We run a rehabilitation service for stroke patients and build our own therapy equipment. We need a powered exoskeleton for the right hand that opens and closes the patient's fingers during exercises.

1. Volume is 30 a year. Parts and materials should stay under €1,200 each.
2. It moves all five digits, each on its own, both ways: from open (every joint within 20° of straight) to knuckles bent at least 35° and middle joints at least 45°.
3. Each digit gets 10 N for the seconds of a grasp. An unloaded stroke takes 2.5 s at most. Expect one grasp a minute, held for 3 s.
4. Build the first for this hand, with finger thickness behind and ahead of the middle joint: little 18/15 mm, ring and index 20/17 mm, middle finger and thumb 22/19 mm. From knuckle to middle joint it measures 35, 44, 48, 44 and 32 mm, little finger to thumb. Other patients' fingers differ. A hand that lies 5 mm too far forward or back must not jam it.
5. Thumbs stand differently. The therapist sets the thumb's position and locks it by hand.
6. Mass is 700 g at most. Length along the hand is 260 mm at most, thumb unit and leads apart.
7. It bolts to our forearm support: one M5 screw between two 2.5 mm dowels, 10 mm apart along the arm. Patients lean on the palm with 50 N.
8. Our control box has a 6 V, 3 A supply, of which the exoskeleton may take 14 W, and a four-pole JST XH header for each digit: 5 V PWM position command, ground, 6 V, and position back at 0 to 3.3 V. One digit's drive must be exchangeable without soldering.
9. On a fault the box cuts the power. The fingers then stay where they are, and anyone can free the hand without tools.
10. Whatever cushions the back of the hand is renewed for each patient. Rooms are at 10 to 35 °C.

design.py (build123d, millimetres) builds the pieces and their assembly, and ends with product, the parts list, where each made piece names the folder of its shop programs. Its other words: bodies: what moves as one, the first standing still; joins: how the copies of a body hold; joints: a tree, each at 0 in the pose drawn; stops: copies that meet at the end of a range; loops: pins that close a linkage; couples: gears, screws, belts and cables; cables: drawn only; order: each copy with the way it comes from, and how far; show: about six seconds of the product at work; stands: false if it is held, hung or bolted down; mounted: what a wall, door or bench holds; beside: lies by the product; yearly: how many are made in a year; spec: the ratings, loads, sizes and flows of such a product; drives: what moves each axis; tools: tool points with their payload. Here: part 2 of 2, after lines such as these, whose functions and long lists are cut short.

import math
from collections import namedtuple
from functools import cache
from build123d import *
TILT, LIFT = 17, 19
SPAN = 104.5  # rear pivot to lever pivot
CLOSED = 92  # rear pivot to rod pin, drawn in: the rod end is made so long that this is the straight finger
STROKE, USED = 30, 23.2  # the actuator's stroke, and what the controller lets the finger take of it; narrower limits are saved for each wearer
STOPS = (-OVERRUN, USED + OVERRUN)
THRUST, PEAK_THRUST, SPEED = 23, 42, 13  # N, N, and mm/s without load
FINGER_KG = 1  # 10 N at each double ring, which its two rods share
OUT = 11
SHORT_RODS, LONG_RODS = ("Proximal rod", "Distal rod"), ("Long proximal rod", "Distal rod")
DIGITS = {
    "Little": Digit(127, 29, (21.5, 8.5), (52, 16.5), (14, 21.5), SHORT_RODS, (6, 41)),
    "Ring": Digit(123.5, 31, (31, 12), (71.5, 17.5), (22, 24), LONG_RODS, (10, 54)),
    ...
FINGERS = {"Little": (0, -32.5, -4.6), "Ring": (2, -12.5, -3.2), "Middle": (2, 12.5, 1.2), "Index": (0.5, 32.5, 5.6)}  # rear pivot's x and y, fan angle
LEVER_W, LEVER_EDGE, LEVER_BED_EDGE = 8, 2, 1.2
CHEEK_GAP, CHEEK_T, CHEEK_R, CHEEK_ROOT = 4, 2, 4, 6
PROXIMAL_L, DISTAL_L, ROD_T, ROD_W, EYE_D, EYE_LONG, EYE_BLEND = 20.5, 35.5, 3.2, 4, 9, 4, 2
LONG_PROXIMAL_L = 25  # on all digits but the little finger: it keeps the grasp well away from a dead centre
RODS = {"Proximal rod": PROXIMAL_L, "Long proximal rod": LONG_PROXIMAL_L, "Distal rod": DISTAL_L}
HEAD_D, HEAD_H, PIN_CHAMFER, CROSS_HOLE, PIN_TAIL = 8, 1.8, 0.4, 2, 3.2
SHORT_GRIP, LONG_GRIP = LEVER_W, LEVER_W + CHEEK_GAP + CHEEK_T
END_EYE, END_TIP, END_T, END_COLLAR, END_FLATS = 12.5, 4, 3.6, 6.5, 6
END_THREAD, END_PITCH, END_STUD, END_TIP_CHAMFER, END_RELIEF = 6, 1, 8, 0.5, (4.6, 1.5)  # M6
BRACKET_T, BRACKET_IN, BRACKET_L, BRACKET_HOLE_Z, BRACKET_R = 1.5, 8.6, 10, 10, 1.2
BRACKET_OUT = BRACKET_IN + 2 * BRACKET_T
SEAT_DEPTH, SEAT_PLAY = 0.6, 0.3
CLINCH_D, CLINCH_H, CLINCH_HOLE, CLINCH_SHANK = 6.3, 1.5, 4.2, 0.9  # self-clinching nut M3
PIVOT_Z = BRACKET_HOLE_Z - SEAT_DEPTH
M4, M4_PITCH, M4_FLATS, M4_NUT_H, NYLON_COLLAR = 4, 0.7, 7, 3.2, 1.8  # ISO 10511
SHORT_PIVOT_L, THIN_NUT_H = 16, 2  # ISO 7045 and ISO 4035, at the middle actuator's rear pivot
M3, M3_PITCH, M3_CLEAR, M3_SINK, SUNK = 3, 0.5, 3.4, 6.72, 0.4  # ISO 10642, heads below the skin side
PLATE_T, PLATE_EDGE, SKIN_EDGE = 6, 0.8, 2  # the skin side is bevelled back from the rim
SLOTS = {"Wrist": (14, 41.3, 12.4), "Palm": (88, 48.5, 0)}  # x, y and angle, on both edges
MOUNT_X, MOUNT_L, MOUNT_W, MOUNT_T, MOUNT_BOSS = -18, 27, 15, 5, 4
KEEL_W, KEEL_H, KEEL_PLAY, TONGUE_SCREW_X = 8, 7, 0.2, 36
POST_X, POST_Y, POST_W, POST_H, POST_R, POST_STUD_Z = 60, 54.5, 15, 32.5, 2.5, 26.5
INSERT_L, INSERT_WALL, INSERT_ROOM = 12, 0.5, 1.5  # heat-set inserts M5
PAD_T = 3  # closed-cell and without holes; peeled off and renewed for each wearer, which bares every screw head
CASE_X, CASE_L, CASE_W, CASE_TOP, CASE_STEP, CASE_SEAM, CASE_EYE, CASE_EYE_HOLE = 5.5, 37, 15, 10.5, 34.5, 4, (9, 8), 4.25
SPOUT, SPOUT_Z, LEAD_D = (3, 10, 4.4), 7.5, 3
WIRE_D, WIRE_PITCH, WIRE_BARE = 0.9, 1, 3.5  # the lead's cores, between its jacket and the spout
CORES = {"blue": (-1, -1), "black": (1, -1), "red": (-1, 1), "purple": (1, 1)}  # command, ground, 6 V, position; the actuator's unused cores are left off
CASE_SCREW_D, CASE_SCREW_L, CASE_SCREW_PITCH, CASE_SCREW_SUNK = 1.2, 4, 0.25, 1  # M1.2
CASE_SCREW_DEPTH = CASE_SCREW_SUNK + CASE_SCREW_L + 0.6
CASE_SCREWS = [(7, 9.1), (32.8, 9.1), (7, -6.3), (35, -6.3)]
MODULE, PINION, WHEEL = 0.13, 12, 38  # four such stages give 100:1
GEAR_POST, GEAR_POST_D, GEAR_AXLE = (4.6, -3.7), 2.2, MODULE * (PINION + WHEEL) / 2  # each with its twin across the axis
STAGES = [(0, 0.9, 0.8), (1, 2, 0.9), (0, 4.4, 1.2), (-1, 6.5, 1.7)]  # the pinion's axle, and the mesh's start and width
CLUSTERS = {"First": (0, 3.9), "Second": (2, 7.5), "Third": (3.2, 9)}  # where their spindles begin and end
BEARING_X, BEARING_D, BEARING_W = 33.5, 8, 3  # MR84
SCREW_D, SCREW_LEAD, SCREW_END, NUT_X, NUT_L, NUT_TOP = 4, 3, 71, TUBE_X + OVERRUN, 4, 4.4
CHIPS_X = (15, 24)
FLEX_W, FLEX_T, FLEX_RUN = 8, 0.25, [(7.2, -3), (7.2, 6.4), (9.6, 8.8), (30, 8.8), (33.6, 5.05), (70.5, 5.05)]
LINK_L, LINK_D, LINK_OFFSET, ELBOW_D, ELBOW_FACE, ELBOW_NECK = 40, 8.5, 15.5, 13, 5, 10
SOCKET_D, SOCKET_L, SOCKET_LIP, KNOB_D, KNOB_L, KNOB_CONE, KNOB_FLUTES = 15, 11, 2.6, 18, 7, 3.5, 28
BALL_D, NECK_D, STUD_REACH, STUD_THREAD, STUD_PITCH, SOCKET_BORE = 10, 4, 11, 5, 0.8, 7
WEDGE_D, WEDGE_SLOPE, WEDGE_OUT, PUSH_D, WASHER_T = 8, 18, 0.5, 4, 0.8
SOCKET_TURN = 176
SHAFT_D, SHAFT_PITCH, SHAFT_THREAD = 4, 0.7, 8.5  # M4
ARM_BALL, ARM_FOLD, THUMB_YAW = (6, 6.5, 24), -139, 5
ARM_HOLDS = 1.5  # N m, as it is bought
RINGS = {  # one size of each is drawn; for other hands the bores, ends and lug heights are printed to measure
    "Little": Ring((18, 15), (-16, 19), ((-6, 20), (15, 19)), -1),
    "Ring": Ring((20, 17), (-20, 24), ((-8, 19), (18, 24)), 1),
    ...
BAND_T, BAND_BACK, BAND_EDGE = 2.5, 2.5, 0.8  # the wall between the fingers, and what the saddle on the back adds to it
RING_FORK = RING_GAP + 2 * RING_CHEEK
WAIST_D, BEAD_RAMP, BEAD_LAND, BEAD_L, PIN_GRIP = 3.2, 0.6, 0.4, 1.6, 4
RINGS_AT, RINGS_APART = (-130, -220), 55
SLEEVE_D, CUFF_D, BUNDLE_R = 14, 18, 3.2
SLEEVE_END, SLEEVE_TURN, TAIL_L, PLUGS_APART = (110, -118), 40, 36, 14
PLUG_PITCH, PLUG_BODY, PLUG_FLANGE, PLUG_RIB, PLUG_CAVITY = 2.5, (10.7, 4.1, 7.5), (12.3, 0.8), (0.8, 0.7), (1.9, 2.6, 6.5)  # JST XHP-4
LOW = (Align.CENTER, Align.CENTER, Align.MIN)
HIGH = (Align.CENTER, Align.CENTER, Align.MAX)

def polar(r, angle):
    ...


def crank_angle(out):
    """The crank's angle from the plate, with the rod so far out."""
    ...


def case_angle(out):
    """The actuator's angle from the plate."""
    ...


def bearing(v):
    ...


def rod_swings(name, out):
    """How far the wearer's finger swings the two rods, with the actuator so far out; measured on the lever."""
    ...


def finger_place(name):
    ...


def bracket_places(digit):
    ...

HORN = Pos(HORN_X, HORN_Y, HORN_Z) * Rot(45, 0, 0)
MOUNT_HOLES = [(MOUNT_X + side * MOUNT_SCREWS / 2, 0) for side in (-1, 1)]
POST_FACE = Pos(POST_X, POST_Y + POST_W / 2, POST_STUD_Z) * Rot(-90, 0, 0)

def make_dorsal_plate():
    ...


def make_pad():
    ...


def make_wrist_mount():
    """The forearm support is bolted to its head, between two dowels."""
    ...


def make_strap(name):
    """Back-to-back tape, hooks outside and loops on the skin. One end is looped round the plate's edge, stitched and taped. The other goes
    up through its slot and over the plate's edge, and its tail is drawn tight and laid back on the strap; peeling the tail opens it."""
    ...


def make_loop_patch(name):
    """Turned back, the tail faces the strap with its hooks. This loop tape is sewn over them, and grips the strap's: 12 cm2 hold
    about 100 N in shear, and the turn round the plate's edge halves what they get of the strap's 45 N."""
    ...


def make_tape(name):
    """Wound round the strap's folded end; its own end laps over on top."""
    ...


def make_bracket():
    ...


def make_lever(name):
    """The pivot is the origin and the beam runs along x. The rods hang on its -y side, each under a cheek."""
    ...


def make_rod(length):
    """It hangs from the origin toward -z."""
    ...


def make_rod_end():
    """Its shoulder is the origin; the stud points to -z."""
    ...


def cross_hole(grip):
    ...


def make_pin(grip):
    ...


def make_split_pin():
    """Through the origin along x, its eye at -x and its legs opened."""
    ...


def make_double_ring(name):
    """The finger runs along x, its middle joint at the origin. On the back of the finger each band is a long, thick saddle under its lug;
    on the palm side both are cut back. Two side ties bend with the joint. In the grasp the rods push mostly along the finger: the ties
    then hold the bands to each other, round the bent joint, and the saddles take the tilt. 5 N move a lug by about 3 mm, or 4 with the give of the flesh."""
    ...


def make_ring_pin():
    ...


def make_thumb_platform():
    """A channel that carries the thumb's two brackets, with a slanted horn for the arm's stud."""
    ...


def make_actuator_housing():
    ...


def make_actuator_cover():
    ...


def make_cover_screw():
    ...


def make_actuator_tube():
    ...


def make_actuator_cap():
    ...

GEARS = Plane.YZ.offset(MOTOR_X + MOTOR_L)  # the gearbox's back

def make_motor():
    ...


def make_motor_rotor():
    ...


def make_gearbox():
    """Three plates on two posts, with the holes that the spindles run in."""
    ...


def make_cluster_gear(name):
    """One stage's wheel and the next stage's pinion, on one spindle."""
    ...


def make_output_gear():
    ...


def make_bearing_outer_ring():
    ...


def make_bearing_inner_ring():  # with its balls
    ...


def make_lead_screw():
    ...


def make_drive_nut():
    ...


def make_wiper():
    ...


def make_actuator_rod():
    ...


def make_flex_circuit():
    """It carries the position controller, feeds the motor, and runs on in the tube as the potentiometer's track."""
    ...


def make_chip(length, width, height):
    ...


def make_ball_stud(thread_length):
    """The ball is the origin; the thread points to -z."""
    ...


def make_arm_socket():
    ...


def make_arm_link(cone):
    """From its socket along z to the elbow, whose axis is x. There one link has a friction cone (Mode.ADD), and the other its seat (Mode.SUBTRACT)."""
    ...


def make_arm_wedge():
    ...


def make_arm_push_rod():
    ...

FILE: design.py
def make_arm_shaft():
    """Its head draws on the second link's wedge; the knob, on its M4 end, presses the first."""
    head = LINK_OFFSET + ELBOW_FACE + WEDGE_OUT
    with BuildPart() as shaft:
        with Locations(Plane.YZ.offset(head)):
            Cylinder(WEDGE_D / 2, 1, align=LOW)
            Cylinder(SHAFT_D / 2, head + ELBOW_FACE + WEDGE_OUT + SHAFT_THREAD, align=HIGH)
    return shaft.part


def make_arm_washer():
    with BuildPart() as washer:
        Cylinder(4.5, WASHER_T, align=LOW)
        Hole(SHAFT_D / 2 + 0.15)
    return washer.part


def make_arm_knob():
    with BuildPart() as knob:
        with BuildSketch(Plane.XZ):
            r, top = KNOB_D / 2, KNOB_CONE + KNOB_L
            Polygon((SHAFT_D / 2, 0), (ELBOW_NECK / 2, 0), (r, KNOB_CONE), (r, top - 0.8), (r - 0.8, top), (0, top), (0, SHAFT_THREAD), (SHAFT_D / 2, SHAFT_THREAD), align=None)
        revolve(axis=Axis.Z)
        with PolarLocations(KNOB_D / 2 + 0.3, KNOB_FLUTES):
            Cylinder(0.7, top, align=LOW, mode=Mode.SUBTRACT)
    return knob.part


# ---------------------------------------------------------------- plug and standard parts

def make_plug():
    """Its wires leave along +z. Two ribs on one side key it and catch in the header."""
    width, thick, length = PLUG_BODY
    with BuildPart() as plug:
        Box(*PLUG_BODY, align=HIGH)
        Box(PLUG_FLANGE[0], thick, PLUG_FLANGE[1], align=HIGH)
        with Locations((0, (thick + PLUG_RIB[1]) / 2, 0)):
            with GridLocations((len(CORES) - 1) * PLUG_PITCH, 0, 2, 1):
                Box(*PLUG_RIB, length, align=HIGH)
        with GridLocations(PLUG_PITCH, 0, len(CORES), 1):
            Box(*PLUG_CAVITY, align=HIGH, mode=Mode.SUBTRACT)
            Box(1, 1, length, align=HIGH, mode=Mode.SUBTRACT)
    return plug.part


def make_pivot_screw(length):
    """ISO 7045 M4."""
    with BuildPart() as screw:
        with BuildSketch(Plane.XZ):
            with BuildLine():
                dome = RadiusArc((4, 1.4), (0, 3.1), -5.6)
                Polyline(dome @ 1, (0, -length), (1.55, -length), (2, 0.45 - length), (2, 0), (4, 0), dome @ 0)
            make_face()
        revolve(axis=Axis.Z)
        for plane in (Plane.XZ, Plane.YZ):  # the cross recess
            with BuildSketch(plane):
                Polygon((-0.7, 0.8), (0.7, 0.8), (2.4, 3.2), (-2.4, 3.2), align=None)
            extrude(amount=0.45, both=True, mode=Mode.SUBTRACT)
    return screw.part


def make_nut(d, flats, height, collar=0):
    """A lock nut with its collar, or a thin one without."""
    with BuildPart() as nut:
        with BuildSketch():
            RegularPolygon(flats / 2, 6, major_radius=False)
        extrude(amount=height)
        with BuildSketch(Plane.XZ):
            Polygon((0, 0), (flats / 2, 0), (flats * 0.6, 0.1 * d), (flats * 0.6, height - 0.1 * d), (flats / 2, height), (0, height), align=None)
        revolve(axis=Axis.Z, mode=Mode.INTERSECT)
        if collar:
            Cylinder(flats / 2 - 0.2, height + collar, align=LOW)
            fillet(nut.edges().group_by(Axis.Z)[-1], 0.6)
        Hole(d / 2)
    return nut.part


def make_sunk_screw(length):
    """ISO 10642 M3."""
    with BuildPart() as screw:
        with BuildSketch(Plane.XZ):
            Polygon((0, -length), (1.2, -length), (1.5, 0.3 - length), (1.5, 1.5 - M3_SINK / 2), (M3_SINK / 2, 0), (0, 0), align=None)
        revolve(axis=Axis.Z)
        with BuildSketch():
            RegularPolygon(1, 6, major_radius=False)
        extrude(amount=-1.2, mode=Mode.SUBTRACT)
    return screw.part


def make_clinch_nut():
    with BuildPart() as nut:
        Cylinder(CLINCH_D / 2, CLINCH_H, align=LOW)
        Cylinder(CLINCH_HOLE / 2, CLINCH_SHANK, align=HIGH)
        Hole(M3 / 2)
    return nut.part


def make_insert(d, length):
    with BuildPart() as insert:
        Cylinder(d / 2 + INSERT_WALL, length, align=HIGH)
        Hole(d / 2)
    return insert.part


# ---------------------------------------------------------------- where everything stands

HAND = Pos(0, 0, LIFT) * Rot(0, -TILT, 0)
BASE_BALL = HAND * POST_FACE * Pos(0, 0, STUD_REACH)
FIRST_LINK = BASE_BALL * Rot(*ARM_BALL)
ELBOW = FIRST_LINK * Pos(0, 0, LINK_L)
SECOND_LINK = ELBOW * Pos(LINK_OFFSET, 0, 0) * Rot(ARM_FOLD, 0, 0) * Pos(0, 0, LINK_L) * Rot(0, 180, 0)
LINKS = [FIRST_LINK, SECOND_LINK]
WASHER = ELBOW * Rot(0, -90, 0) * Pos(0, 0, ELBOW_FACE + WEDGE_OUT)
THUMB = Pos(SECOND_LINK.position) * Rot(0, 0, THUMB_YAW) * Rot(-90, 0, 0) * Pos(-(HORN * Pos(0, 0, STUD_REACH)).position)
END_BALL = THUMB * HORN * Pos(0, 0, STUD_REACH)
BASES = {**{name: HAND * finger_place(name) for name in FINGERS}, "Thumb": THUMB}
BRACKETS = [place for base in BASES.values() for place in bracket_places(base)]
CASES = {name: base * Pos(0, 0, PIVOT_Z) * Rot(0, -case_angle(OUT), 0) for name, base in BASES.items()}
RAMS = {name: case * Pos(OUT, 0, 0) for name, case in CASES.items()}
DROOPS = {name: digit.heel - crank_angle(OUT) for name, digit in DIGITS.items()}
LEVERS = {name: base * Pos(SPAN, 0, PIVOT_Z) * Rot(0, DROOPS[name], 0) for name, base in BASES.items()}
ROD_PINS = {name: [LEVERS[name] * Pos(x, 0, z) * Rot(0, swing - DROOPS[name], 0) for (x, z), swing in zip((digit.proximal, digit.distal), digit.swings)] for name, digit in DIGITS.items()}
ROD_Y = -(LEVER_W + CHEEK_GAP) / 2
WITH_LONG_ROD = [name for name, digit in DIGITS.items() if digit.rods == LONG_RODS]


def across(place, side, y, turn=0):
    """A pin's or screw's head on that side of a digit, y from its middle plane."""
    return place * Pos(0, side * y, 0) * Rot(0, turn, 0) * Rot(-side * 90, 0, 0)


def lying(name):
    bores, _, pins, side = RINGS[name]
    r, tip = bores[0] / 2 + BAND_T, Vector(max(z for _, z in pins) - BAND_BACK + WAIST_D / 2 - PIN_CHAMFER, RING_FORK / 2 + BEAD_RAMP + BEAD_L)
    return Pos(0, 0, r) * Rot(0, 0, 90) * Rot(side * (90 + math.degrees(math.asin(r / tip.length)) - bearing(tip)), 0, 0) * Pos(0, 0, -BAND_BACK)


# The side of each rod pin's head, and how its split pin lies
HEADS = {"Little": (-1, 70), "Ring": (-1, 125), "Middle": (1, -15), "Index": (1, 40), "Thumb": (-1, 20)}
SHORT_PINS = [across(RAMS[name] * Pos(CLOSED, 0, 0), side, LEVER_W / 2, turn) for name, (side, turn) in HEADS.items()]
LONG_PINS = [across(place, -1, LONG_GRIP - LEVER_W / 2, 10) for places in ROD_PINS.values() for place in places]
SPLIT_PINS = [place * Pos(0, 0, -cross_hole(grip)) for places, grip in ((SHORT_PINS, SHORT_GRIP), (LONG_PINS, LONG_GRIP)) for place in places]
SCREW_SIDES = [1, -1, -1, -1, -1, -1, -1, -1, 1, 1]  # the side of each pivot screw's head, rear and front
PIVOTS = [across(place * Pos(0, 0, PIVOT_Z), side, BRACKET_OUT / 2, 20) for place, side in zip(BRACKETS, SCREW_SIDES)]
TIGHT_PIVOT = 4  # behind the middle finger there is room only for a shorter screw, which carries the lock, and a thin nut
NUT_SIDE = Pos(0, 0, -BRACKET_OUT) * Rot(180, 0, 0)
UNDERSIDE = Pos(0, 0, SUNK - PLATE_T) * Rot(180, 0, 0)
RING_PLACES = {name: Pos(RINGS_AT[0] + RINGS_APART * k, RINGS_AT[1]) * lying(name) for k, name in enumerate(RINGS)}
RING_PINS = [across(place * Pos(x, 0, z), RINGS[name].side, RING_FORK / 2 + PIN_GRIP) for name, place in RING_PLACES.items() for x, z in RINGS[name].pins]
AXLES = {name: Pos(0, STAGES[k][0] * GEAR_AXLE, 0) for k, name in enumerate(CLUSTERS, 1)}
TAILS = Pos(*SLEEVE_END) * Rot(0, 0, SLEEVE_TURN) * Rot(-90, 0, 0) * Rot(0, 0, 180)  # at the sleeve's end: y is up, and z points into the sleeve
PLUGS = [TAILS * Pos((k - 2) * PLUGS_APART, PLUG_BODY[1] / 2, -TAIL_L) for k in range(len(DIGITS))]
CHIP_Z = FLEX_RUN[2][1] - FLEX_T / 2

if __name__ == "__main__":
    bracket, pivot_screw, lock_nut, bracket_screw = make_bracket(), make_pivot_screw(18), make_nut(M4, M4_FLATS, M4_NUT_H, NYLON_COLLAR), make_sunk_screw(8)
    clinch_nut, plug, mount_screw = make_clinch_nut(), make_plug(), make_sunk_screw(12)
    housing, cover, cover_screw, tube, cap = make_actuator_housing(), make_actuator_cover(), make_cover_screw(), make_actuator_tube(), make_actuator_cap()
    motor, gearbox, output_gear, lead_screw = make_motor(), make_gearbox(), make_output_gear(), make_lead_screw()
    rotor, first_gear, second_gear, third_gear = make_motor_rotor(), make_cluster_gear("First"), make_cluster_gear("Second"), make_cluster_gear("Third")
    outer_ring, inner_ring = make_bearing_outer_ring(), make_bearing_inner_ring()
    flex, controller, bridge = make_flex_circuit(), make_chip(5, 4, 1.5), make_chip(3, 3, 1)
    drive_nut, wiper, ram, rod_end = make_drive_nut(), make_wiper(), make_actuator_rod(), make_rod_end()
    long_proximal_rod, distal_rod = make_rod(LONG_PROXIMAL_L), make_rod(DISTAL_L)
    short_pin, long_pin, split_pin, ring_pin = make_pin(SHORT_GRIP), make_pin(LONG_GRIP), make_split_pin(), make_ring_pin()
    socket, wedge, push_rod = make_arm_socket(), make_arm_wedge(), make_arm_push_rod()
    assembly = Compound(children=[
        HAND * make_dorsal_plate(),  # Dorsal plate-1
        HAND * Pos(0, 0, -PLATE_T - PAD_T) * make_pad(),  # Pad-1
        HAND * make_strap("Wrist"),  # Wrist strap-1
        HAND * make_strap("Palm"),  # Palm strap-1
        HAND * make_loop_patch("Wrist"),  # Wrist loop patch-1
        HAND * make_loop_patch("Palm"),  # Palm loop patch-1
        HAND * make_tape("Wrist"),  # Wrist tape-1
        HAND * make_tape("Palm"),  # Palm tape-1
        HAND * Pos(MOUNT_X, 0, MOUNT_BOSS) * make_wrist_mount(),  # Wrist mount-1
        *[HAND * Pos(x, y) * UNDERSIDE * mount_screw for x, y in MOUNT_HOLES],  # Mount screw
        HAND * Pos(TONGUE_SCREW_X, 0) * UNDERSIDE * bracket_screw,  # Tongue screw-1
        HAND * POST_FACE * make_insert(STUD_THREAD, INSERT_L),  # Post insert-1
        *[place * Pos(0, 0, -SEAT_DEPTH) * bracket for place in BRACKETS],  # Bracket
        *[place * Pos(0, 0, BRACKET_T - SEAT_DEPTH) * clinch_nut for place in BRACKETS],  # Clinch nut
        *[place * UNDERSIDE * bracket_screw for place in BRACKETS],  # Bracket screw
        *[place * pivot_screw for k, place in enumerate(PIVOTS) if k != TIGHT_PIVOT],  # Pivot screw
        PIVOTS[TIGHT_PIVOT] * make_pivot_screw(SHORT_PIVOT_L),  # Short pivot screw-1
        *[place * NUT_SIDE * lock_nut for k, place in enumerate(PIVOTS) if k != TIGHT_PIVOT],  # Lock nut
        PIVOTS[TIGHT_PIVOT] * NUT_SIDE * make_nut(M4, M4_FLATS, THIN_NUT_H),  # Metal lock nut-1
        *[case * housing for case in CASES.values()],  # Actuator housing
        *[case * cover for case in CASES.values()],  # Actuator cover
        *[case * Pos(x, CASE_W / 2 - CASE_SCREW_SUNK, z) * Rot(-90, 0, 0) * cover_screw for case in CASES.values() for x, z in CASE_SCREWS],  # Cover screw
        *[case * tube for case in CASES.values()],  # Actuator tube
        *[case * cap for case in CASES.values()],  # Actuator cap
        *[case * motor for case in CASES.values()],  # Motor
        *[case * rotor for case in CASES.values()],  # Motor rotor
        *[case * gearbox for case in CASES.values()],  # Gearbox
        *[case * AXLES["First"] * first_gear for case in CASES.values()],  # First gear
        *[case * AXLES["Second"] * second_gear for case in CASES.values()],  # Second gear
        *[case * AXLES["Third"] * third_gear for case in CASES.values()],  # Third gear
        *[case * output_gear for case in CASES.values()],  # Output gear
        *[case * outer_ring for case in CASES.values()],  # Bearing outer ring
        *[case * inner_ring for case in CASES.values()],  # Bearing inner ring
        *[case * lead_screw for case in CASES.values()],  # Lead screw
        *[case * flex for case in CASES.values()],  # Flex circuit
        *[case * Pos(CHIPS_X[0], 0, CHIP_Z) * controller for case in CASES.values()],  # Controller chip
        *[case * Pos(CHIPS_X[1], 0, CHIP_Z) * bridge for case in CASES.values()],  # H-bridge chip
        *[place * drive_nut for place in RAMS.values()],  # Drive nut
        *[place * wiper for place in RAMS.values()],  # Wiper
        *[place * ram for place in RAMS.values()],  # Actuator rod
        *[place * Pos(CLOSED - END_EYE, 0, 0) * Rot(0, 90, 0) * rod_end for place in RAMS.values()],  # Rod end
        LEVERS["Little"] * make_lever("Little"),  # Little lever-1
        LEVERS["Ring"] * make_lever("Ring"),  # Ring lever-1
        LEVERS["Middle"] * make_lever("Middle"),  # Middle lever-1
        LEVERS["Index"] * make_lever("Index"),  # Index lever-1
        LEVERS["Thumb"] * make_lever("Thumb"),  # Thumb lever-1
        ROD_PINS["Little"][0] * Pos(0, ROD_Y, 0) * make_rod(PROXIMAL_L),  # Proximal rod-1
        *[ROD_PINS[name][0] * Pos(0, ROD_Y, 0) * long_proximal_rod for name in WITH_LONG_ROD],  # Long proximal rod
        *[pins[1] * Pos(0, ROD_Y, 0) * distal_rod for pins in ROD_PINS.values()],  # Distal rod
        *[place * short_pin for place in SHORT_PINS],  # Short pin
        *[place * long_pin for place in LONG_PINS],  # Long pin
        *[place * split_pin for place in SPLIT_PINS],  # Split pin

        BASE_BALL * make_ball_stud(POST_W),  # Base ball stud-1
        END_BALL * make_ball_stud(INSERT_L),  # End ball stud-1
        *[place * Rot(0, 0, SOCKET_TURN) * socket for place in LINKS],  # Arm socket
        FIRST_LINK * make_arm_link(Mode.ADD),  # First arm link-1
        SECOND_LINK * make_arm_link(Mode.SUBTRACT),  # Second arm link-1
        *[place * push_rod for place in LINKS],  # Arm push rod
        *[place * wedge for place in LINKS],  # Arm wedge
        ELBOW * make_arm_shaft(),  # Arm shaft-1
        WASHER * make_arm_washer(),  # Arm washer-1
        WASHER * Pos(0, 0, WASHER_T) * make_arm_knob(),  # Arm knob-1
        THUMB * make_thumb_platform(),  # Thumb platform-1
        THUMB * HORN * make_insert(STUD_THREAD, INSERT_L),  # Platform insert-1
        RING_PLACES["Little"] * make_double_ring("Little"),  # Little double ring-1
        RING_PLACES["Ring"] * make_double_ring("Ring"),  # Ring double ring-1
        RING_PLACES["Middle"] * make_double_ring("Middle"),  # Middle double ring-1
        RING_PLACES["Index"] * make_double_ring("Index"),  # Index double ring-1
        RING_PLACES["Thumb"] * make_double_ring("Thumb"),  # Thumb double ring-1
        *[place * ring_pin for place in RING_PINS],  # Ring pin
        *[place * plug for place in PLUGS],  # Plug
    ])


# ---------------------------------------------------------------- how it is joined, moves and goes together

def at(place, x=0, y=0, z=0):
    return [round(v, 3) for v in (place * Pos(x, y, z)).position]


def way(place, x, y, z):
    return [round(v, 6) for v in (place * Pos(x, y, z)).position - place.position]


def copies(k, *names):
    return [f"{name}-{k}" for name in names]


def pair(k, name):
    return [f"{name}-{2 * k - 1}", f"{name}-{2 * k}"]


ACTUATOR = f"Actuonix L12-30-100-6-I lead screw actuator, 6 V 0.46 A, 100:1, {PEAK_THRUST} N, stroke {STROKE}, with position controller"
ARM = f"miniature jointed arm, two {LINK_L} mm links, locked by one knob, holds {ARM_HOLDS} N m, M{STUD_THREAD} studs"
PRINT_BLACK = "#34343a plastic"


def made(folder, material, finish):
    return {"folder": folder, "material": material, "finish": finish}


def part_of(unit, material, finish, grams, **more):
    return {"bought": unit, "material": material, "finish": finish, "grams": grams, **more}


def thread(male, d, pitch, start, end):
    return {"male": male, "d": d, "pitch": pitch, "from": list(start), "to": list(end)}


pieces = {
    "Dorsal plate": made("dorsal_plate", "PLA", PRINT_BLACK),
    "Pad": made("pad", "foam", "black rubber"),
    "Wrist mount": {**made("wrist_mount", "aluminium 6061-T6", "aluminium"), "threads": [
        thread(False, M3, M3_PITCH, (x - MOUNT_X, 0, -KEEL_H), (x - MOUNT_X, 0, top)) for x, top in (*[(x, MOUNT_T) for x, _ in MOUNT_HOLES], (TONGUE_SCREW_X, 0))]},
    "Thumb platform": made("thumb_platform", "PLA", PRINT_BLACK),
    "Bracket": made("bracket", "structural steel S355", "nickel"),
    "Rod end": made("rod_end", "aluminium 6061-T6", "aluminium"),
    **{f"{name} lever": made(f"{name.lower()}_lever", "PLA", PRINT_BLACK) for name in DIGITS},
    **{rod: made(rod.lower().replace(" ", "_"), "PLA", PRINT_BLACK) for rod in RODS},
    "Short pin": made("short_pin", "free-cutting steel 11SMnPb30", "zinc steel"),
    "Long pin": made("long_pin", "free-cutting steel 11SMnPb30", "zinc steel"),
    "Ring pin": made("ring_pin", "stainless steel 303", "stainless steel"),
    **{f"{name} double ring": made(f"{name.lower()}_double_ring", "resin", "black rubber") for name in RINGS},
    "Wrist strap": part_of("back-to-back hook-and-loop strap 20 x 260", "fabric", "black fabric", 3),
    "Palm strap": part_of("back-to-back hook-and-loop strap 20 x 310", "fabric", "black fabric", 3.5),
    "Wrist loop patch": part_of("sew-on loop tape 20 x 57", "fabric", "black fabric", 0.4),
    "Palm loop patch": part_of("sew-on loop tape 20 x 65", "fabric", "black fabric", 0.5),
    **{f"{name} tape": part_of(f"PVC adhesive tape, wound round the {name.lower()} strap", "PVC", "black plastic", 0.2, flexible=True) for name in SLOTS},
    # the sunk screws and the arm's two studs get a threadlocker that is safe on plastics
    "Mount screw": {"bought": "ISO10642 M3x12"},
    "Tongue screw": {"bought": "ISO10642 M3x8"},
    "Bracket screw": {"bought": "ISO10642 M3x8"},
    "Post insert": {"bought": "INSERT M5x12"},
    "Platform insert": {"bought": "INSERT M5x12"},
    "Pivot screw": {"bought": "ISO7045 M4x18"},
    # the thin nut sits on this screw's patch, which locks it without tightening; the screw is renewed when the nut has been off
    "Short pivot screw": {"bought": f"ISO7045 M4x{SHORT_PIVOT_L} with polyamide locking patch DIN 267-28"},
    "Lock nut": {"bought": "ISO10511 M4"},
    "Metal lock nut": {"bought": "ISO4035 M4"},
    "Clinch nut": {"bought": "CLINCH M3"},
    "Split pin": part_of("opened split pin 2 x 12, in 4 mm pin, zinc-plated steel", "mild steel", "zinc steel", 0.2),
    "Actuator housing": part_of(ACTUATOR, "PA6-GF30", "#26262a plastic", 4.9,
                                threads=[thread(False, CASE_SCREW_D, CASE_SCREW_PITCH, (x, CASE_SEAM, z), (x, CASE_W / 2 - CASE_SCREW_DEPTH, z)) for x, z in CASE_SCREWS]),
    "Actuator cover": part_of(ACTUATOR, "PA6-GF30", "#26262a plastic", 1.9),
    "Cover screw": part_of(ACTUATOR, "steel", "zinc steel", 0.05, threads=[thread(True, CASE_SCREW_D, CASE_SCREW_PITCH, (0, 0, 0), (0, 0, -CASE_SCREW_L))]),
    "Actuator tube": part_of(ACTUATOR, "aluminium", "anodised aluminium", 3.8),
    "Actuator cap": part_of(ACTUATOR, "acetal", "black plastic", 0.6),
    "Motor": part_of(ACTUATOR, "steel", "zinc steel", 6.4),
    "Motor rotor": part_of(ACTUATOR, "steel and copper", "steel", 2.8),
    "Gearbox": part_of(ACTUATOR, "brass", "brass", 2.5),
    **{f"{name} gear": part_of(ACTUATOR, metal, metal, 0.2) for name, metal in zip(CLUSTERS, ("steel", "brass", "steel"))},  # the second runs in the steel output gear
    "Output gear": part_of(ACTUATOR, "steel", "steel", 0.3),
    "Bearing outer ring": part_of(ACTUATOR, "bearing steel", "steel", 0.32),
    "Bearing inner ring": part_of(ACTUATOR, "bearing steel", "steel", 0.27),
    "Lead screw": part_of(ACTUATOR, "steel", "steel", 3.8),
    "Flex circuit": part_of(ACTUATOR, "polyimide and copper", "#c8741e plastic", 0.4),
    "Controller chip": part_of(ACTUATOR, "epoxy", "black plastic", 0.1),
    "H-bridge chip": part_of(ACTUATOR, "epoxy", "black plastic", 0.05),
    "Drive nut": part_of(ACTUATOR, "acetal", "black plastic", 0.7),
    "Wiper": part_of(ACTUATOR, "phosphor bronze", "brass", 0.025),
    "Actuator rod": part_of(ACTUATOR, "aluminium", "anodised aluminium", 4.2, threads=[thread(False, END_THREAD, END_PITCH, (CLOSED - END_EYE, 0, 0), (CLOSED - END_EYE - END_STUD - 1, 0, 0))]),
    "Base ball stud": part_of(ARM, "steel", "blackened steel", 8.5, threads=[thread(True, STUD_THREAD, STUD_PITCH, (0, 0, -STUD_REACH), (0, 0, -STUD_REACH - POST_W))]),
    "End ball stud": part_of(ARM, "steel", "blackened steel", 8, threads=[thread(True, STUD_THREAD, STUD_PITCH, (0, 0, -STUD_REACH), (0, 0, -STUD_REACH - INSERT_L))]),
    "Arm socket": part_of(ARM, "steel", "blackened steel", 8.5),
    "First arm link": part_of(ARM, "steel", "blackened steel", 15),
    "Second arm link": part_of(ARM, "steel", "blackened steel", 15),
    "Arm push rod": part_of(ARM, "hardened steel", "steel", 4.4),
    "Arm wedge": part_of(ARM, "hardened steel", "blackened steel", 2.2),
    "Arm shaft": part_of(ARM, "steel", "blackened steel", 3.8, threads=[thread(True, SHAFT_D, SHAFT_PITCH, (-ELBOW_FACE - WEDGE_OUT, 0, 0), (-ELBOW_FACE - WEDGE_OUT - SHAFT_THREAD, 0, 0))]),
    "Arm washer": part_of(ARM, "steel", "zinc steel", 0.3),
    "Arm knob": part_of(ARM, "PA6 on a brass bush", "black plastic", 4.8, threads=[thread(False, SHAFT_D, SHAFT_PITCH, (0, 0, 0), (0, 0, SHAFT_THREAD))]),
    "Plug": part_of("JST XHP-4 keyed plug with crimp contacts, 4 poles, 2.5 pitch, 3 A", "PA66", "white plastic", 0.3),
}

pivot_screws, pivot_nuts = ([f"{name}-{k}" for k in range(1, len(PIVOTS))] for name in ("Pivot screw", "Lock nut"))
pivot_screws.insert(TIGHT_PIVOT, "Short pivot screw-1")
pivot_nuts.insert(TIGHT_PIVOT, "Metal lock nut-1")
FIRST_HALF, SECOND_HALF = ([f"{name} arm link-1", *copies(k, "Arm push rod", "Arm wedge")] for k, name in enumerate(("First", "Second"), 1))
bodies = {
    "plate": ["Dorsal plate-1"],
    "base socket": ["Arm socket-1"],
    "first arm link": [*FIRST_HALF, "Arm washer-1", "Arm shaft-1"],
    "knob": ["Arm knob-1"],
    "second arm link": SECOND_HALF,
    "end socket": ["Arm socket-2"],
    "thumb platform": ["End ball stud-1", "Thumb platform-1", "Platform insert-1",
                       *pair(5, "Bracket"), *pair(5, "Clinch nut"), *pair(5, "Bracket screw"), *pivot_screws[-2:], *pivot_nuts[-2:]],
}
# A loosened socket swivels on its link, which brings the slot round to any side.
BALL_RANGE = {"tilt": [-75, 25], "lean": [-25, 25], "turn": [-180, 180]}
LOOSENED = {"arm knob": 180}
UNFOLDED = LOOSENED | {"arm elbow": -ARM_FOLD}
TURNED_AWAY = UNFOLDED | {"arm base.turn": -90}
THUMB_SET = {"arm base.tilt": -10, "arm base.lean": -15, "arm base.turn": -24, "arm elbow": 4, "arm end.tilt": 16, "arm end.lean": 8, "arm end.turn": 20}
joints = [
    {"name": "arm base", "type": "ball", "on": "plate", "moves": "base socket", "at": at(BASE_BALL), "axis": way(BASE_BALL, 0, 0, 1), "range": BALL_RANGE, "after": UNFOLDED,
     "holds_by": ["Arm push rod-1", "Base ball stud-1"]},
    {"name": "base swivel", "type": "hinge", "on": "base socket", "moves": "first arm link", "at": at(FIRST_LINK, 0, 0, SOCKET_BORE), "axis": way(FIRST_LINK, 0, 0, 1), "after": UNFOLDED,
     "holds_by": ["Arm socket-1", "First arm link-1"]},
    {"name": "arm knob", "type": "screw", "on": "first arm link", "moves": "knob", "at": at(WASHER), "axis": way(WASHER, 0, 0, 1), "pitch": SHAFT_PITCH, "range": [0, 360]},
    {"name": "arm elbow", "type": "hinge", "on": "first arm link", "moves": "second arm link", "at": at(ELBOW), "axis": way(ELBOW, 1, 0, 0), "range": [-3, 272], "after": LOOSENED, "holds_by": ["First arm link-1", "Second arm link-1"]},
    {"name": "end swivel", "type": "hinge", "on": "second arm link", "moves": "end socket", "at": at(SECOND_LINK, 0, 0, SOCKET_BORE), "axis": way(SECOND_LINK, 0, 0, 1), "after": TURNED_AWAY,
     "holds_by": ["Arm socket-2", "Second arm link-1"]},
    {"name": "arm end", "type": "ball", "on": "end socket", "moves": "thumb platform", "at": at(END_BALL), "axis": way(END_BALL, 0, 0, 1), "range": BALL_RANGE, "after": TURNED_AWAY,
     "holds_by": ["Arm push rod-2", "End ball stud-1"]},
]
joins = [["Pad-1", "Dorsal plate-1", "glue"]]
joins += [["Post insert-1", "Dorsal plate-1", "press"], ["Platform insert-1", "Thumb platform-1", "press"]]
for name in SLOTS:
    joins += [[f"{name} strap-1", "Dorsal plate-1", "tie"], [f"{name} loop patch-1", f"{name} strap-1", "sew"], [f"{name} tape-1", f"{name} strap-1", "glue"]]
RING_COPIES = [f"{name} double ring-1" for name in RINGS]
joins += [[pin, ring, "snap"] for k, ring in enumerate(RING_COPIES, 1) for pin in pair(k, "Ring pin")]
stops, loops, couples, drives, tools, order = [], [], [], [], [], []
PULL = 30  # how far a screw or pin comes in
STOPPED = [round(out - OUT, 1) for out in STOPS]
SPARE = 2  # degrees that the soft ring adds to a rod's swing


def put(names, place, direction=(0, 0, 1), travel=PULL):
    return {"put": names, "from": way(place, *direction), "travel": travel}


for k, (name, digit) in enumerate(DIGITS.items(), 1):
    finger, base, case, ram, lever = name.lower(), BASES[name], CASES[name], RAMS[name], f"{name} lever-1"
    carrier, axis = "thumb platform" if name == "Thumb" else "plate", way(base, 0, 1, 0)
    neighbours = name in ("Index", "Thumb")
    fixed = copies(k, "Actuator housing", "Actuator cover", "Actuator tube", "Actuator cap", "Motor", "Gearbox", "Bearing outer ring", "Flex circuit", "Controller chip", "H-bridge chip")
    fixed += [f"Cover screw-{n}" for n in range(4 * k - 3, 4 * k + 1)]
    turning, sliding = copies(k, "Lead screw", "Output gear", "Bearing inner ring"), copies(k, "Actuator rod", "Drive nut", "Wiper")
    # the gear train, from the lead screw back to the motor: body, copy and axle
    train = [(f"{finger} {gear.lower()} gear", f"{gear} gear-{k}", AXLES[gear]) for gear in reversed(CLUSTERS)] + [(f"{finger} rotor", f"Motor rotor-{k}", Location())]
    rod_copies = [f"{rod}-{sum(rod in other.rods for other in list(DIGITS.values())[:k])}" for rod in digit.rods]
    split_pins = [f"Split pin-{k}", f"Split pin-{2 * k + 4}", f"Split pin-{2 * k + 5}"]
    bodies |= {
        f"{finger} case": fixed, f"{finger} screw": turning, f"{finger} ram": [*sliding, f"Rod end-{k}"],
        f"{finger} lever": [lever, f"Short pin-{k}", *pair(k, "Long pin"), *split_pins],
        f"{finger} proximal rod": rod_copies[:1], f"{finger} distal rod": rod_copies[1:],
    }
    joints += [
        {"name": f"{finger} rock", "type": "hinge", "on": carrier, "moves": f"{finger} case", "at": at(case), "axis": axis, "range": [-1, 3]},
        {"name": finger, "type": "slide", "on": f"{finger} case", "moves": f"{finger} ram", "at": at(ram, CLOSED), "axis": way(case, 1, 0, 0), "range": STOPPED, "lifted": True,
         **({"after": THUMB_SET} if neighbours else {})},
        {"name": f"{finger} screw", "type": "hinge", "on": f"{finger} case", "moves": f"{finger} screw", "at": at(case, BEARING_X + BEARING_W / 2), "axis": way(case, 1, 0, 0)},
        {"name": f"{finger} lever", "type": "hinge", "on": carrier, "moves": f"{finger} lever", "at": at(LEVERS[name]), "axis": axis, "range": [round(crank_angle(OUT) - crank_angle(out), 1) for out in STOPS]},
    ]
    stops += [{"joint": finger, "at": end, "between": meet} for end, meet in zip(STOPPED, (copies(k, "Drive nut", "Actuator housing"), [lever, f"Rod end-{k}"]))]
    couples.append({"follows": f"{finger} screw", "drive": finger, "ratio": -360 / SCREW_LEAD, "between": copies(k, "Lead screw", "Drive nut"), "unit": True})
    for (wheel_body, wheel, _), (body, pinion, axle) in zip([(f"{finger} screw", f"Output gear-{k}", None), *train], train):
        bodies[body] = [pinion]
        joints.append({"name": body, "type": "hinge", "on": f"{finger} case", "moves": body, "at": at(case * axle, GEARS.origin.X), "axis": way(case, 1, 0, 0)})
        couples.append({"follows": body, "drive": wheel_body, "ratio": -WHEEL / PINION, "between": [pinion, wheel], "unit": True})
    rods = [f"{finger} proximal rod", f"{finger} distal rod"]
    ranges = [[min(0, math.floor(bent - drawn) - SPARE), max(0, math.ceil(straight - drawn) + SPARE)]
              for bent, straight, drawn in zip(rod_swings(name, STOPS[1]), rod_swings(name, STOPS[0]), digit.swings)]
    for n, rod in enumerate(rods):
        aside = {finger: -OUT, rods[1 - n]: ranges[1 - n][n]} | (THUMB_SET if neighbours else {})
        joints.append({"name": rod, "type": "hinge", "on": f"{finger} lever", "moves": rod, "at": at(ROD_PINS[name][n], 0, ROD_Y), "axis": axis, "range": ranges[n], "after": aside, "holds_by": "load"})
    joins += [[chip, f"Flex circuit-{k}", "solder"] for chip in copies(k, "Controller chip", "H-bridge chip")]
    joins.append([*copies(k, "Drive nut", "Actuator rod"), "press"])
    loops.append({"between": [f"{finger} ram", f"{finger} lever"], "at": at(ram, CLOSED), "axis": axis})
    drives.append({"joint": finger, "by": copies(k, "Motor", "Motor rotor"), "rated": THRUST, "peak": PEAK_THRUST, "speed": SPEED})
    tools += [{"on": copy, "at": at(place, 0, ROD_Y, -RODS[rod]), "payload_kg": FINGER_KG / 2} for copy, rod, place in zip(rod_copies, digit.rods, ROD_PINS[name])]
    steps = [{"put": fixed + [pinion for _, pinion, _ in train] + turning + sliding}, put([f"Rod end-{k}"], case, (1, 0, 0)), put([lever], case, (1, 0, 0)), put([f"Short pin-{k}"], SHORT_PINS[k - 1])]
    for n, rod in enumerate(rod_copies):
        steps += [put([rod], ROD_PINS[name][n], (0, 0, -1)), put([pair(k, "Long pin")[n]], LONG_PINS[2 * k - 2 + n])]
    steps.append({"put": split_pins, "in_place": "opened"})
    for n in (2 * k - 2, 2 * k - 1):
        bracket_name, nut_name = copies(n + 1, "Bracket", "Clinch nut")
        joins.append([nut_name, bracket_name, "press"])
        order.append({"group": f"bracket {n + 1}", "steps": [{"put": [bracket_name]}, put([nut_name], base)]})
        # the pivot's lock nut is run down until it touches, and no further
        steps += [put([f"@bracket {n + 1}"], base, (0, 0, -1)), put([pivot_screws[n]], PIVOTS[n]), put([pivot_nuts[n]], PIVOTS[n], (0, 0, -1))]
    order.append({"group": finger, "steps": steps})

order += [
    {"group": "thumb module", "steps": [{"put": ["Thumb platform-1"]}, put(["Platform insert-1"], END_BALL), put(["@thumb"], THUMB, travel=60), put(pair(5, "Bracket screw"), THUMB, (0, 0, -1))]},
    *[{"group": f"{name.lower()} strap", "steps": [{"put": [f"{name} strap-1"]}, put([f"{name} loop patch-1"], HAND, (1, 0, 0))]} for name in SLOTS],
    {"put": ["Dorsal plate-1"]},
    put(["Post insert-1"], BASE_BALL),
    put(["Wrist mount-1"], HAND), put([*pair(1, "Mount screw"), "Tongue screw-1"], HAND, (0, 0, -1)),
    *[step for k, name in enumerate(FINGERS, 1) for step in (put([f"@{name.lower()}"], HAND, travel=80), put(pair(k, "Bracket screw"), HAND, (0, 0, -1)))],
    put(["Pad-1"], HAND, (0, 0, -1)),
    *[step for name in SLOTS for step in ({"put": [f"@{name.lower()} strap"], "in_place": "threaded"}, {"put": [f"{name} tape-1"], "in_place": "wound"})],
    put(["Base ball stud-1", *pair(1, "Arm socket"), *FIRST_HALF, "Arm shaft-1", "Arm washer-1", "Arm knob-1", *SECOND_HALF, "End ball stud-1"], BASE_BALL),
    put(["@thumb module"], END_BALL, (0, 0, -1), INSERT_L + 1),
    {"put": [f"Plug-{k + 1}" for k in range(len(PLUGS))], "from": [0, 0, 1], "travel": PULL},
    {"put": RING_COPIES, "from": [0, 0, 1], "travel": 50},
    *[put(pair(k, "Ring pin"), RING_PINS[2 * k - 1], travel=16) for k in range(1, len(RING_COPIES) + 1)],
]

# Electrics. The controller (LAUNCHXL-F28069M with its EMG board), the isolated supply, the guard circuit and the latching stop button
# stand in a box of their own, which is left out. There is one rail, 6 V 3 A, fused; five motors at stall would draw 5 x 0.46 = 2.3 A.
# It runs from the supply through the stop button, the watchdog's relay and five current limiters to the five plugs:
#   watchdog: a window watchdog (TPS3430) holds a normally open relay. The controller feeds it once in each 20 ms cycle, and only while all
#     five commands lie within the wearer's saved limits and all five positions follow them. If it hangs, resets or loses power, the relay
#     drops within 50 ms, or 0.7 mm of stroke, and stays off until the therapist presses start, with valid commands already on the leads
#   current limiters: one for each actuator (TPS2553, constant current), set to 0.37 A, about 33 N. It needs no software. Each start of the
#     motor runs into the limit briefly, so its fault output passes an RC delay of 0.5 s: only a blocked finger outlasts that, and drops the relay too
# Each actuator has a lead and a keyed plug of its own, so that it is changed without soldering:
#   pole 1, blue: position command, 5 V PWM at 1 kHz; pole 2, black: ground; pole 3, red: 6 V from its limiter;
#   pole 4, purple: position, 0 to 3.3 V, to an analogue input of the controller
# The lead ends on the actuator's flex circuit. There the controller chip reads the wiper on the potentiometer track, and drives
# the motor through the H-bridge chip. Without its command an actuator would draw in; on a broken lead its position then strays, and the
# watchdog isn't fed. So every fault leaves the fingers where they are, unpowered.
# There is no brake: the gearing holds about 22 N, and yields to a stronger spasm. Without power, peeling the two straps and loosening the
# arm's knob takes the load off all fingers, and the ring pins then pull out by hand.
# In use the cuff is tied to the forearm support, which takes any pull on the harness off the leads.
CUFF_MOUTH, CUFF_BACK = Vector(-55, 28, 24), Vector(-78, 16, 19)
SLEEVE_RUN = [Vector(p) for p in ((-118, -12, 10), (-112, -54, 7), (-75, -66, 7), (-26, -71, 7), (27, -73, 7), (62, -82, 7), (87, -95, 7), (*SLEEVE_END, 7))]
# The thumb's lead has 300 mm free between its actuator and the cuff, and stays slack wherever the loosened arm is swung
THUMB_LOOP = [(-12, 80, 18), (-60, 92, 18), (-114, 110, 10), (-134, 108, 7), (-142, 92, 7), (-130, 77, 10), (-74, 72, 23), (-55, 59, 25), (-49, 42, 26)]
LEAD_RUNS = {"Little": [(-32, 8, 30)], "Ring": [(-30, 20, 31)], "Middle": [(-29, 29, 30)], "Index": [(-24, 35, 28)], "Thumb": THUMB_LOOP}
BUNDLE_TURNS = {"Little": 180, "Ring": 108, "Middle": 252, "Index": 324, "Thumb": 36}  # each lead's place round the sleeve's middle
INTO_CUFF, TO_PLUGS = (CUFF_BACK - CUFF_MOUTH).normalized(), Vector(way(TAILS, 0, 0, -1))
BUNDLE = [(CUFF_MOUTH, INTO_CUFF), (CUFF_BACK, INTO_CUFF),
          *[(p, (after - before).normalized()) for before, p, after in zip([CUFF_BACK, *SLEEVE_RUN], SLEEVE_RUN, SLEEVE_RUN[1:])], (SLEEVE_RUN[-1], TO_PLUGS)]


def bundle_run(stations, offset=Vector(0, 0)):
    """Along the harness, so far beside and above its middle."""
    return [["plate", list(p + along.cross(Vector(0, 0, 1)).normalized() * offset.X + Vector(0, 0, offset.Y)), list(along)] for p, along in stations]


cables = [
    {"d": CUFF_D, "finish": "black rubber", "through": bundle_run(BUNDLE[:2])},
    {"d": SLEEVE_D, "finish": "black fabric", "through": bundle_run(BUNDLE[1:])},
]
for (name, case), plug_place in zip(CASES.items(), PLUGS):
    body, run = f"{name.lower()} case", LEAD_RUNS[name]
    mouth, back = Vector(at(case, CASE_X - SPOUT[0], 0, SPOUT_Z)), way(case, -1, 0, 0)
    heading = (Vector(run[0]) - mouth).normalized()
    jacket, sideways = mouth + (Vector(back) + heading).normalized() * WIRE_BARE, heading.cross(Vector(way(case, 0, 0, 1))).normalized()
    loop = [[body if name == "Thumb" and p == run[0] else "plate", list(p)] for p in run]
    cables.append({"d": LEAD_D, "finish": "black rubber", "through": [
        [body, list(jacket), list(heading)], *loop, *bundle_run(BUNDLE, polar(BUNDLE_R, BUNDLE_TURNS[name])), ["plate", at(plug_place, 0, 0, 2 * WIRE_BARE), list(TO_PLUGS)]]})
    for pole, (colour, place) in enumerate(CORES.items()):
        (y, z), x = (side * WIRE_PITCH / 2 for side in place), (pole - (len(CORES) - 1) / 2) * PLUG_PITCH
        pad = FLEX_RUN[1][0] + SPOUT_Z + z - FLEX_RUN[1][1]  # on the circuit's slant
        cables += [{"d": WIRE_D, "finish": f"{colour} plastic", "through": through} for through in (
            [[body, at(case, pad, y, SPOUT_Z + z), back], [body, at(case, CASE_X - SPOUT[0], y, SPOUT_Z + z), back], [body, list(jacket + sideways * y + heading.cross(sideways) * -z), list(heading)]],
            [["plate", at(plug_place, *point), list(TO_PLUGS)] for point in ((math.copysign(y, x), z, 2 * WIRE_BARE), (x, 0, 0), (x, 0, -PLUG_CAVITY[2]))])]


def worn(out, *names):
    """These actuators so far out, and their rods where the wearer's fingers hold them."""
    return {name.lower() + joint: round(value - drawn, 1) for name in names
            for joint, value, drawn in zip(("", " proximal rod", " distal rod"), (out, *rod_swings(name, out)), (OUT, *DIGITS[name].swings))}


def stroke(start, end, *names):
    return [{"move": worn(start + (end - start) * n / STEPS, *names), "seconds": STROKE_SECONDS / STEPS, "steady": True} for n in range(1, STEPS + 1)]


STEPS, STROKE_SECONDS = 4, 2  # without load; against 10 N at the ring a stroke takes twice as long
show = [
    {"move": LOOSENED, "seconds": 0.3},
    {"move": THUMB_SET | worn(0, *DIGITS), "seconds": 1.2},
    {"move": dict.fromkeys(LOOSENED, 0), "seconds": 0.3},
    *stroke(0, USED, *DIGITS),
    *stroke(USED, 0, "Little", "Ring", "Middle"),
    {"move": dict.fromkeys(worn(OUT, *DIGITS), 0), "seconds": 1.2},
]

product = {
    "name": "Hand rehabilitation exoskeleton",
    "yearly": 30,
    "pieces": pieces, "bodies": bodies, "joins": joins, "joints": joints, "stops": stops, "loops": loops, "couples": couples, "drives": drives, "tools": tools,
    "cables": cables, "order": order, "show": show,
    # it is strapped to the hand, and its wrist mount is bolted to a forearm support, which is left out
    "stands": False, "mounted": ["Wrist mount-1"], "beside": RING_COPIES + [f"Ring pin-{k + 1}" for k in range(len(RING_PINS))],
    "spec": {
        "grams": 530,
        "volts": 6, "watts": 14,
        "work": [{"drive": name.lower(), "by": "motor", "out": f"{name.lower()} lever", "travel": 64, "newtons": 500, "rated": PEAK_THRUST} for name in DIGITS],
        "loads": [{"on": "Dorsal plate-1", "newtons": 50, "way": way(HAND, 0, 0, -1), "at": at(HAND, SLOTS["Palm"][0], 0, -PLATE_T)},  # the wearer leans on the palm strap
                  *[{"joint": name.lower(), "newtons": PEAK_THRUST} for name in DIGITS]],
    },
}
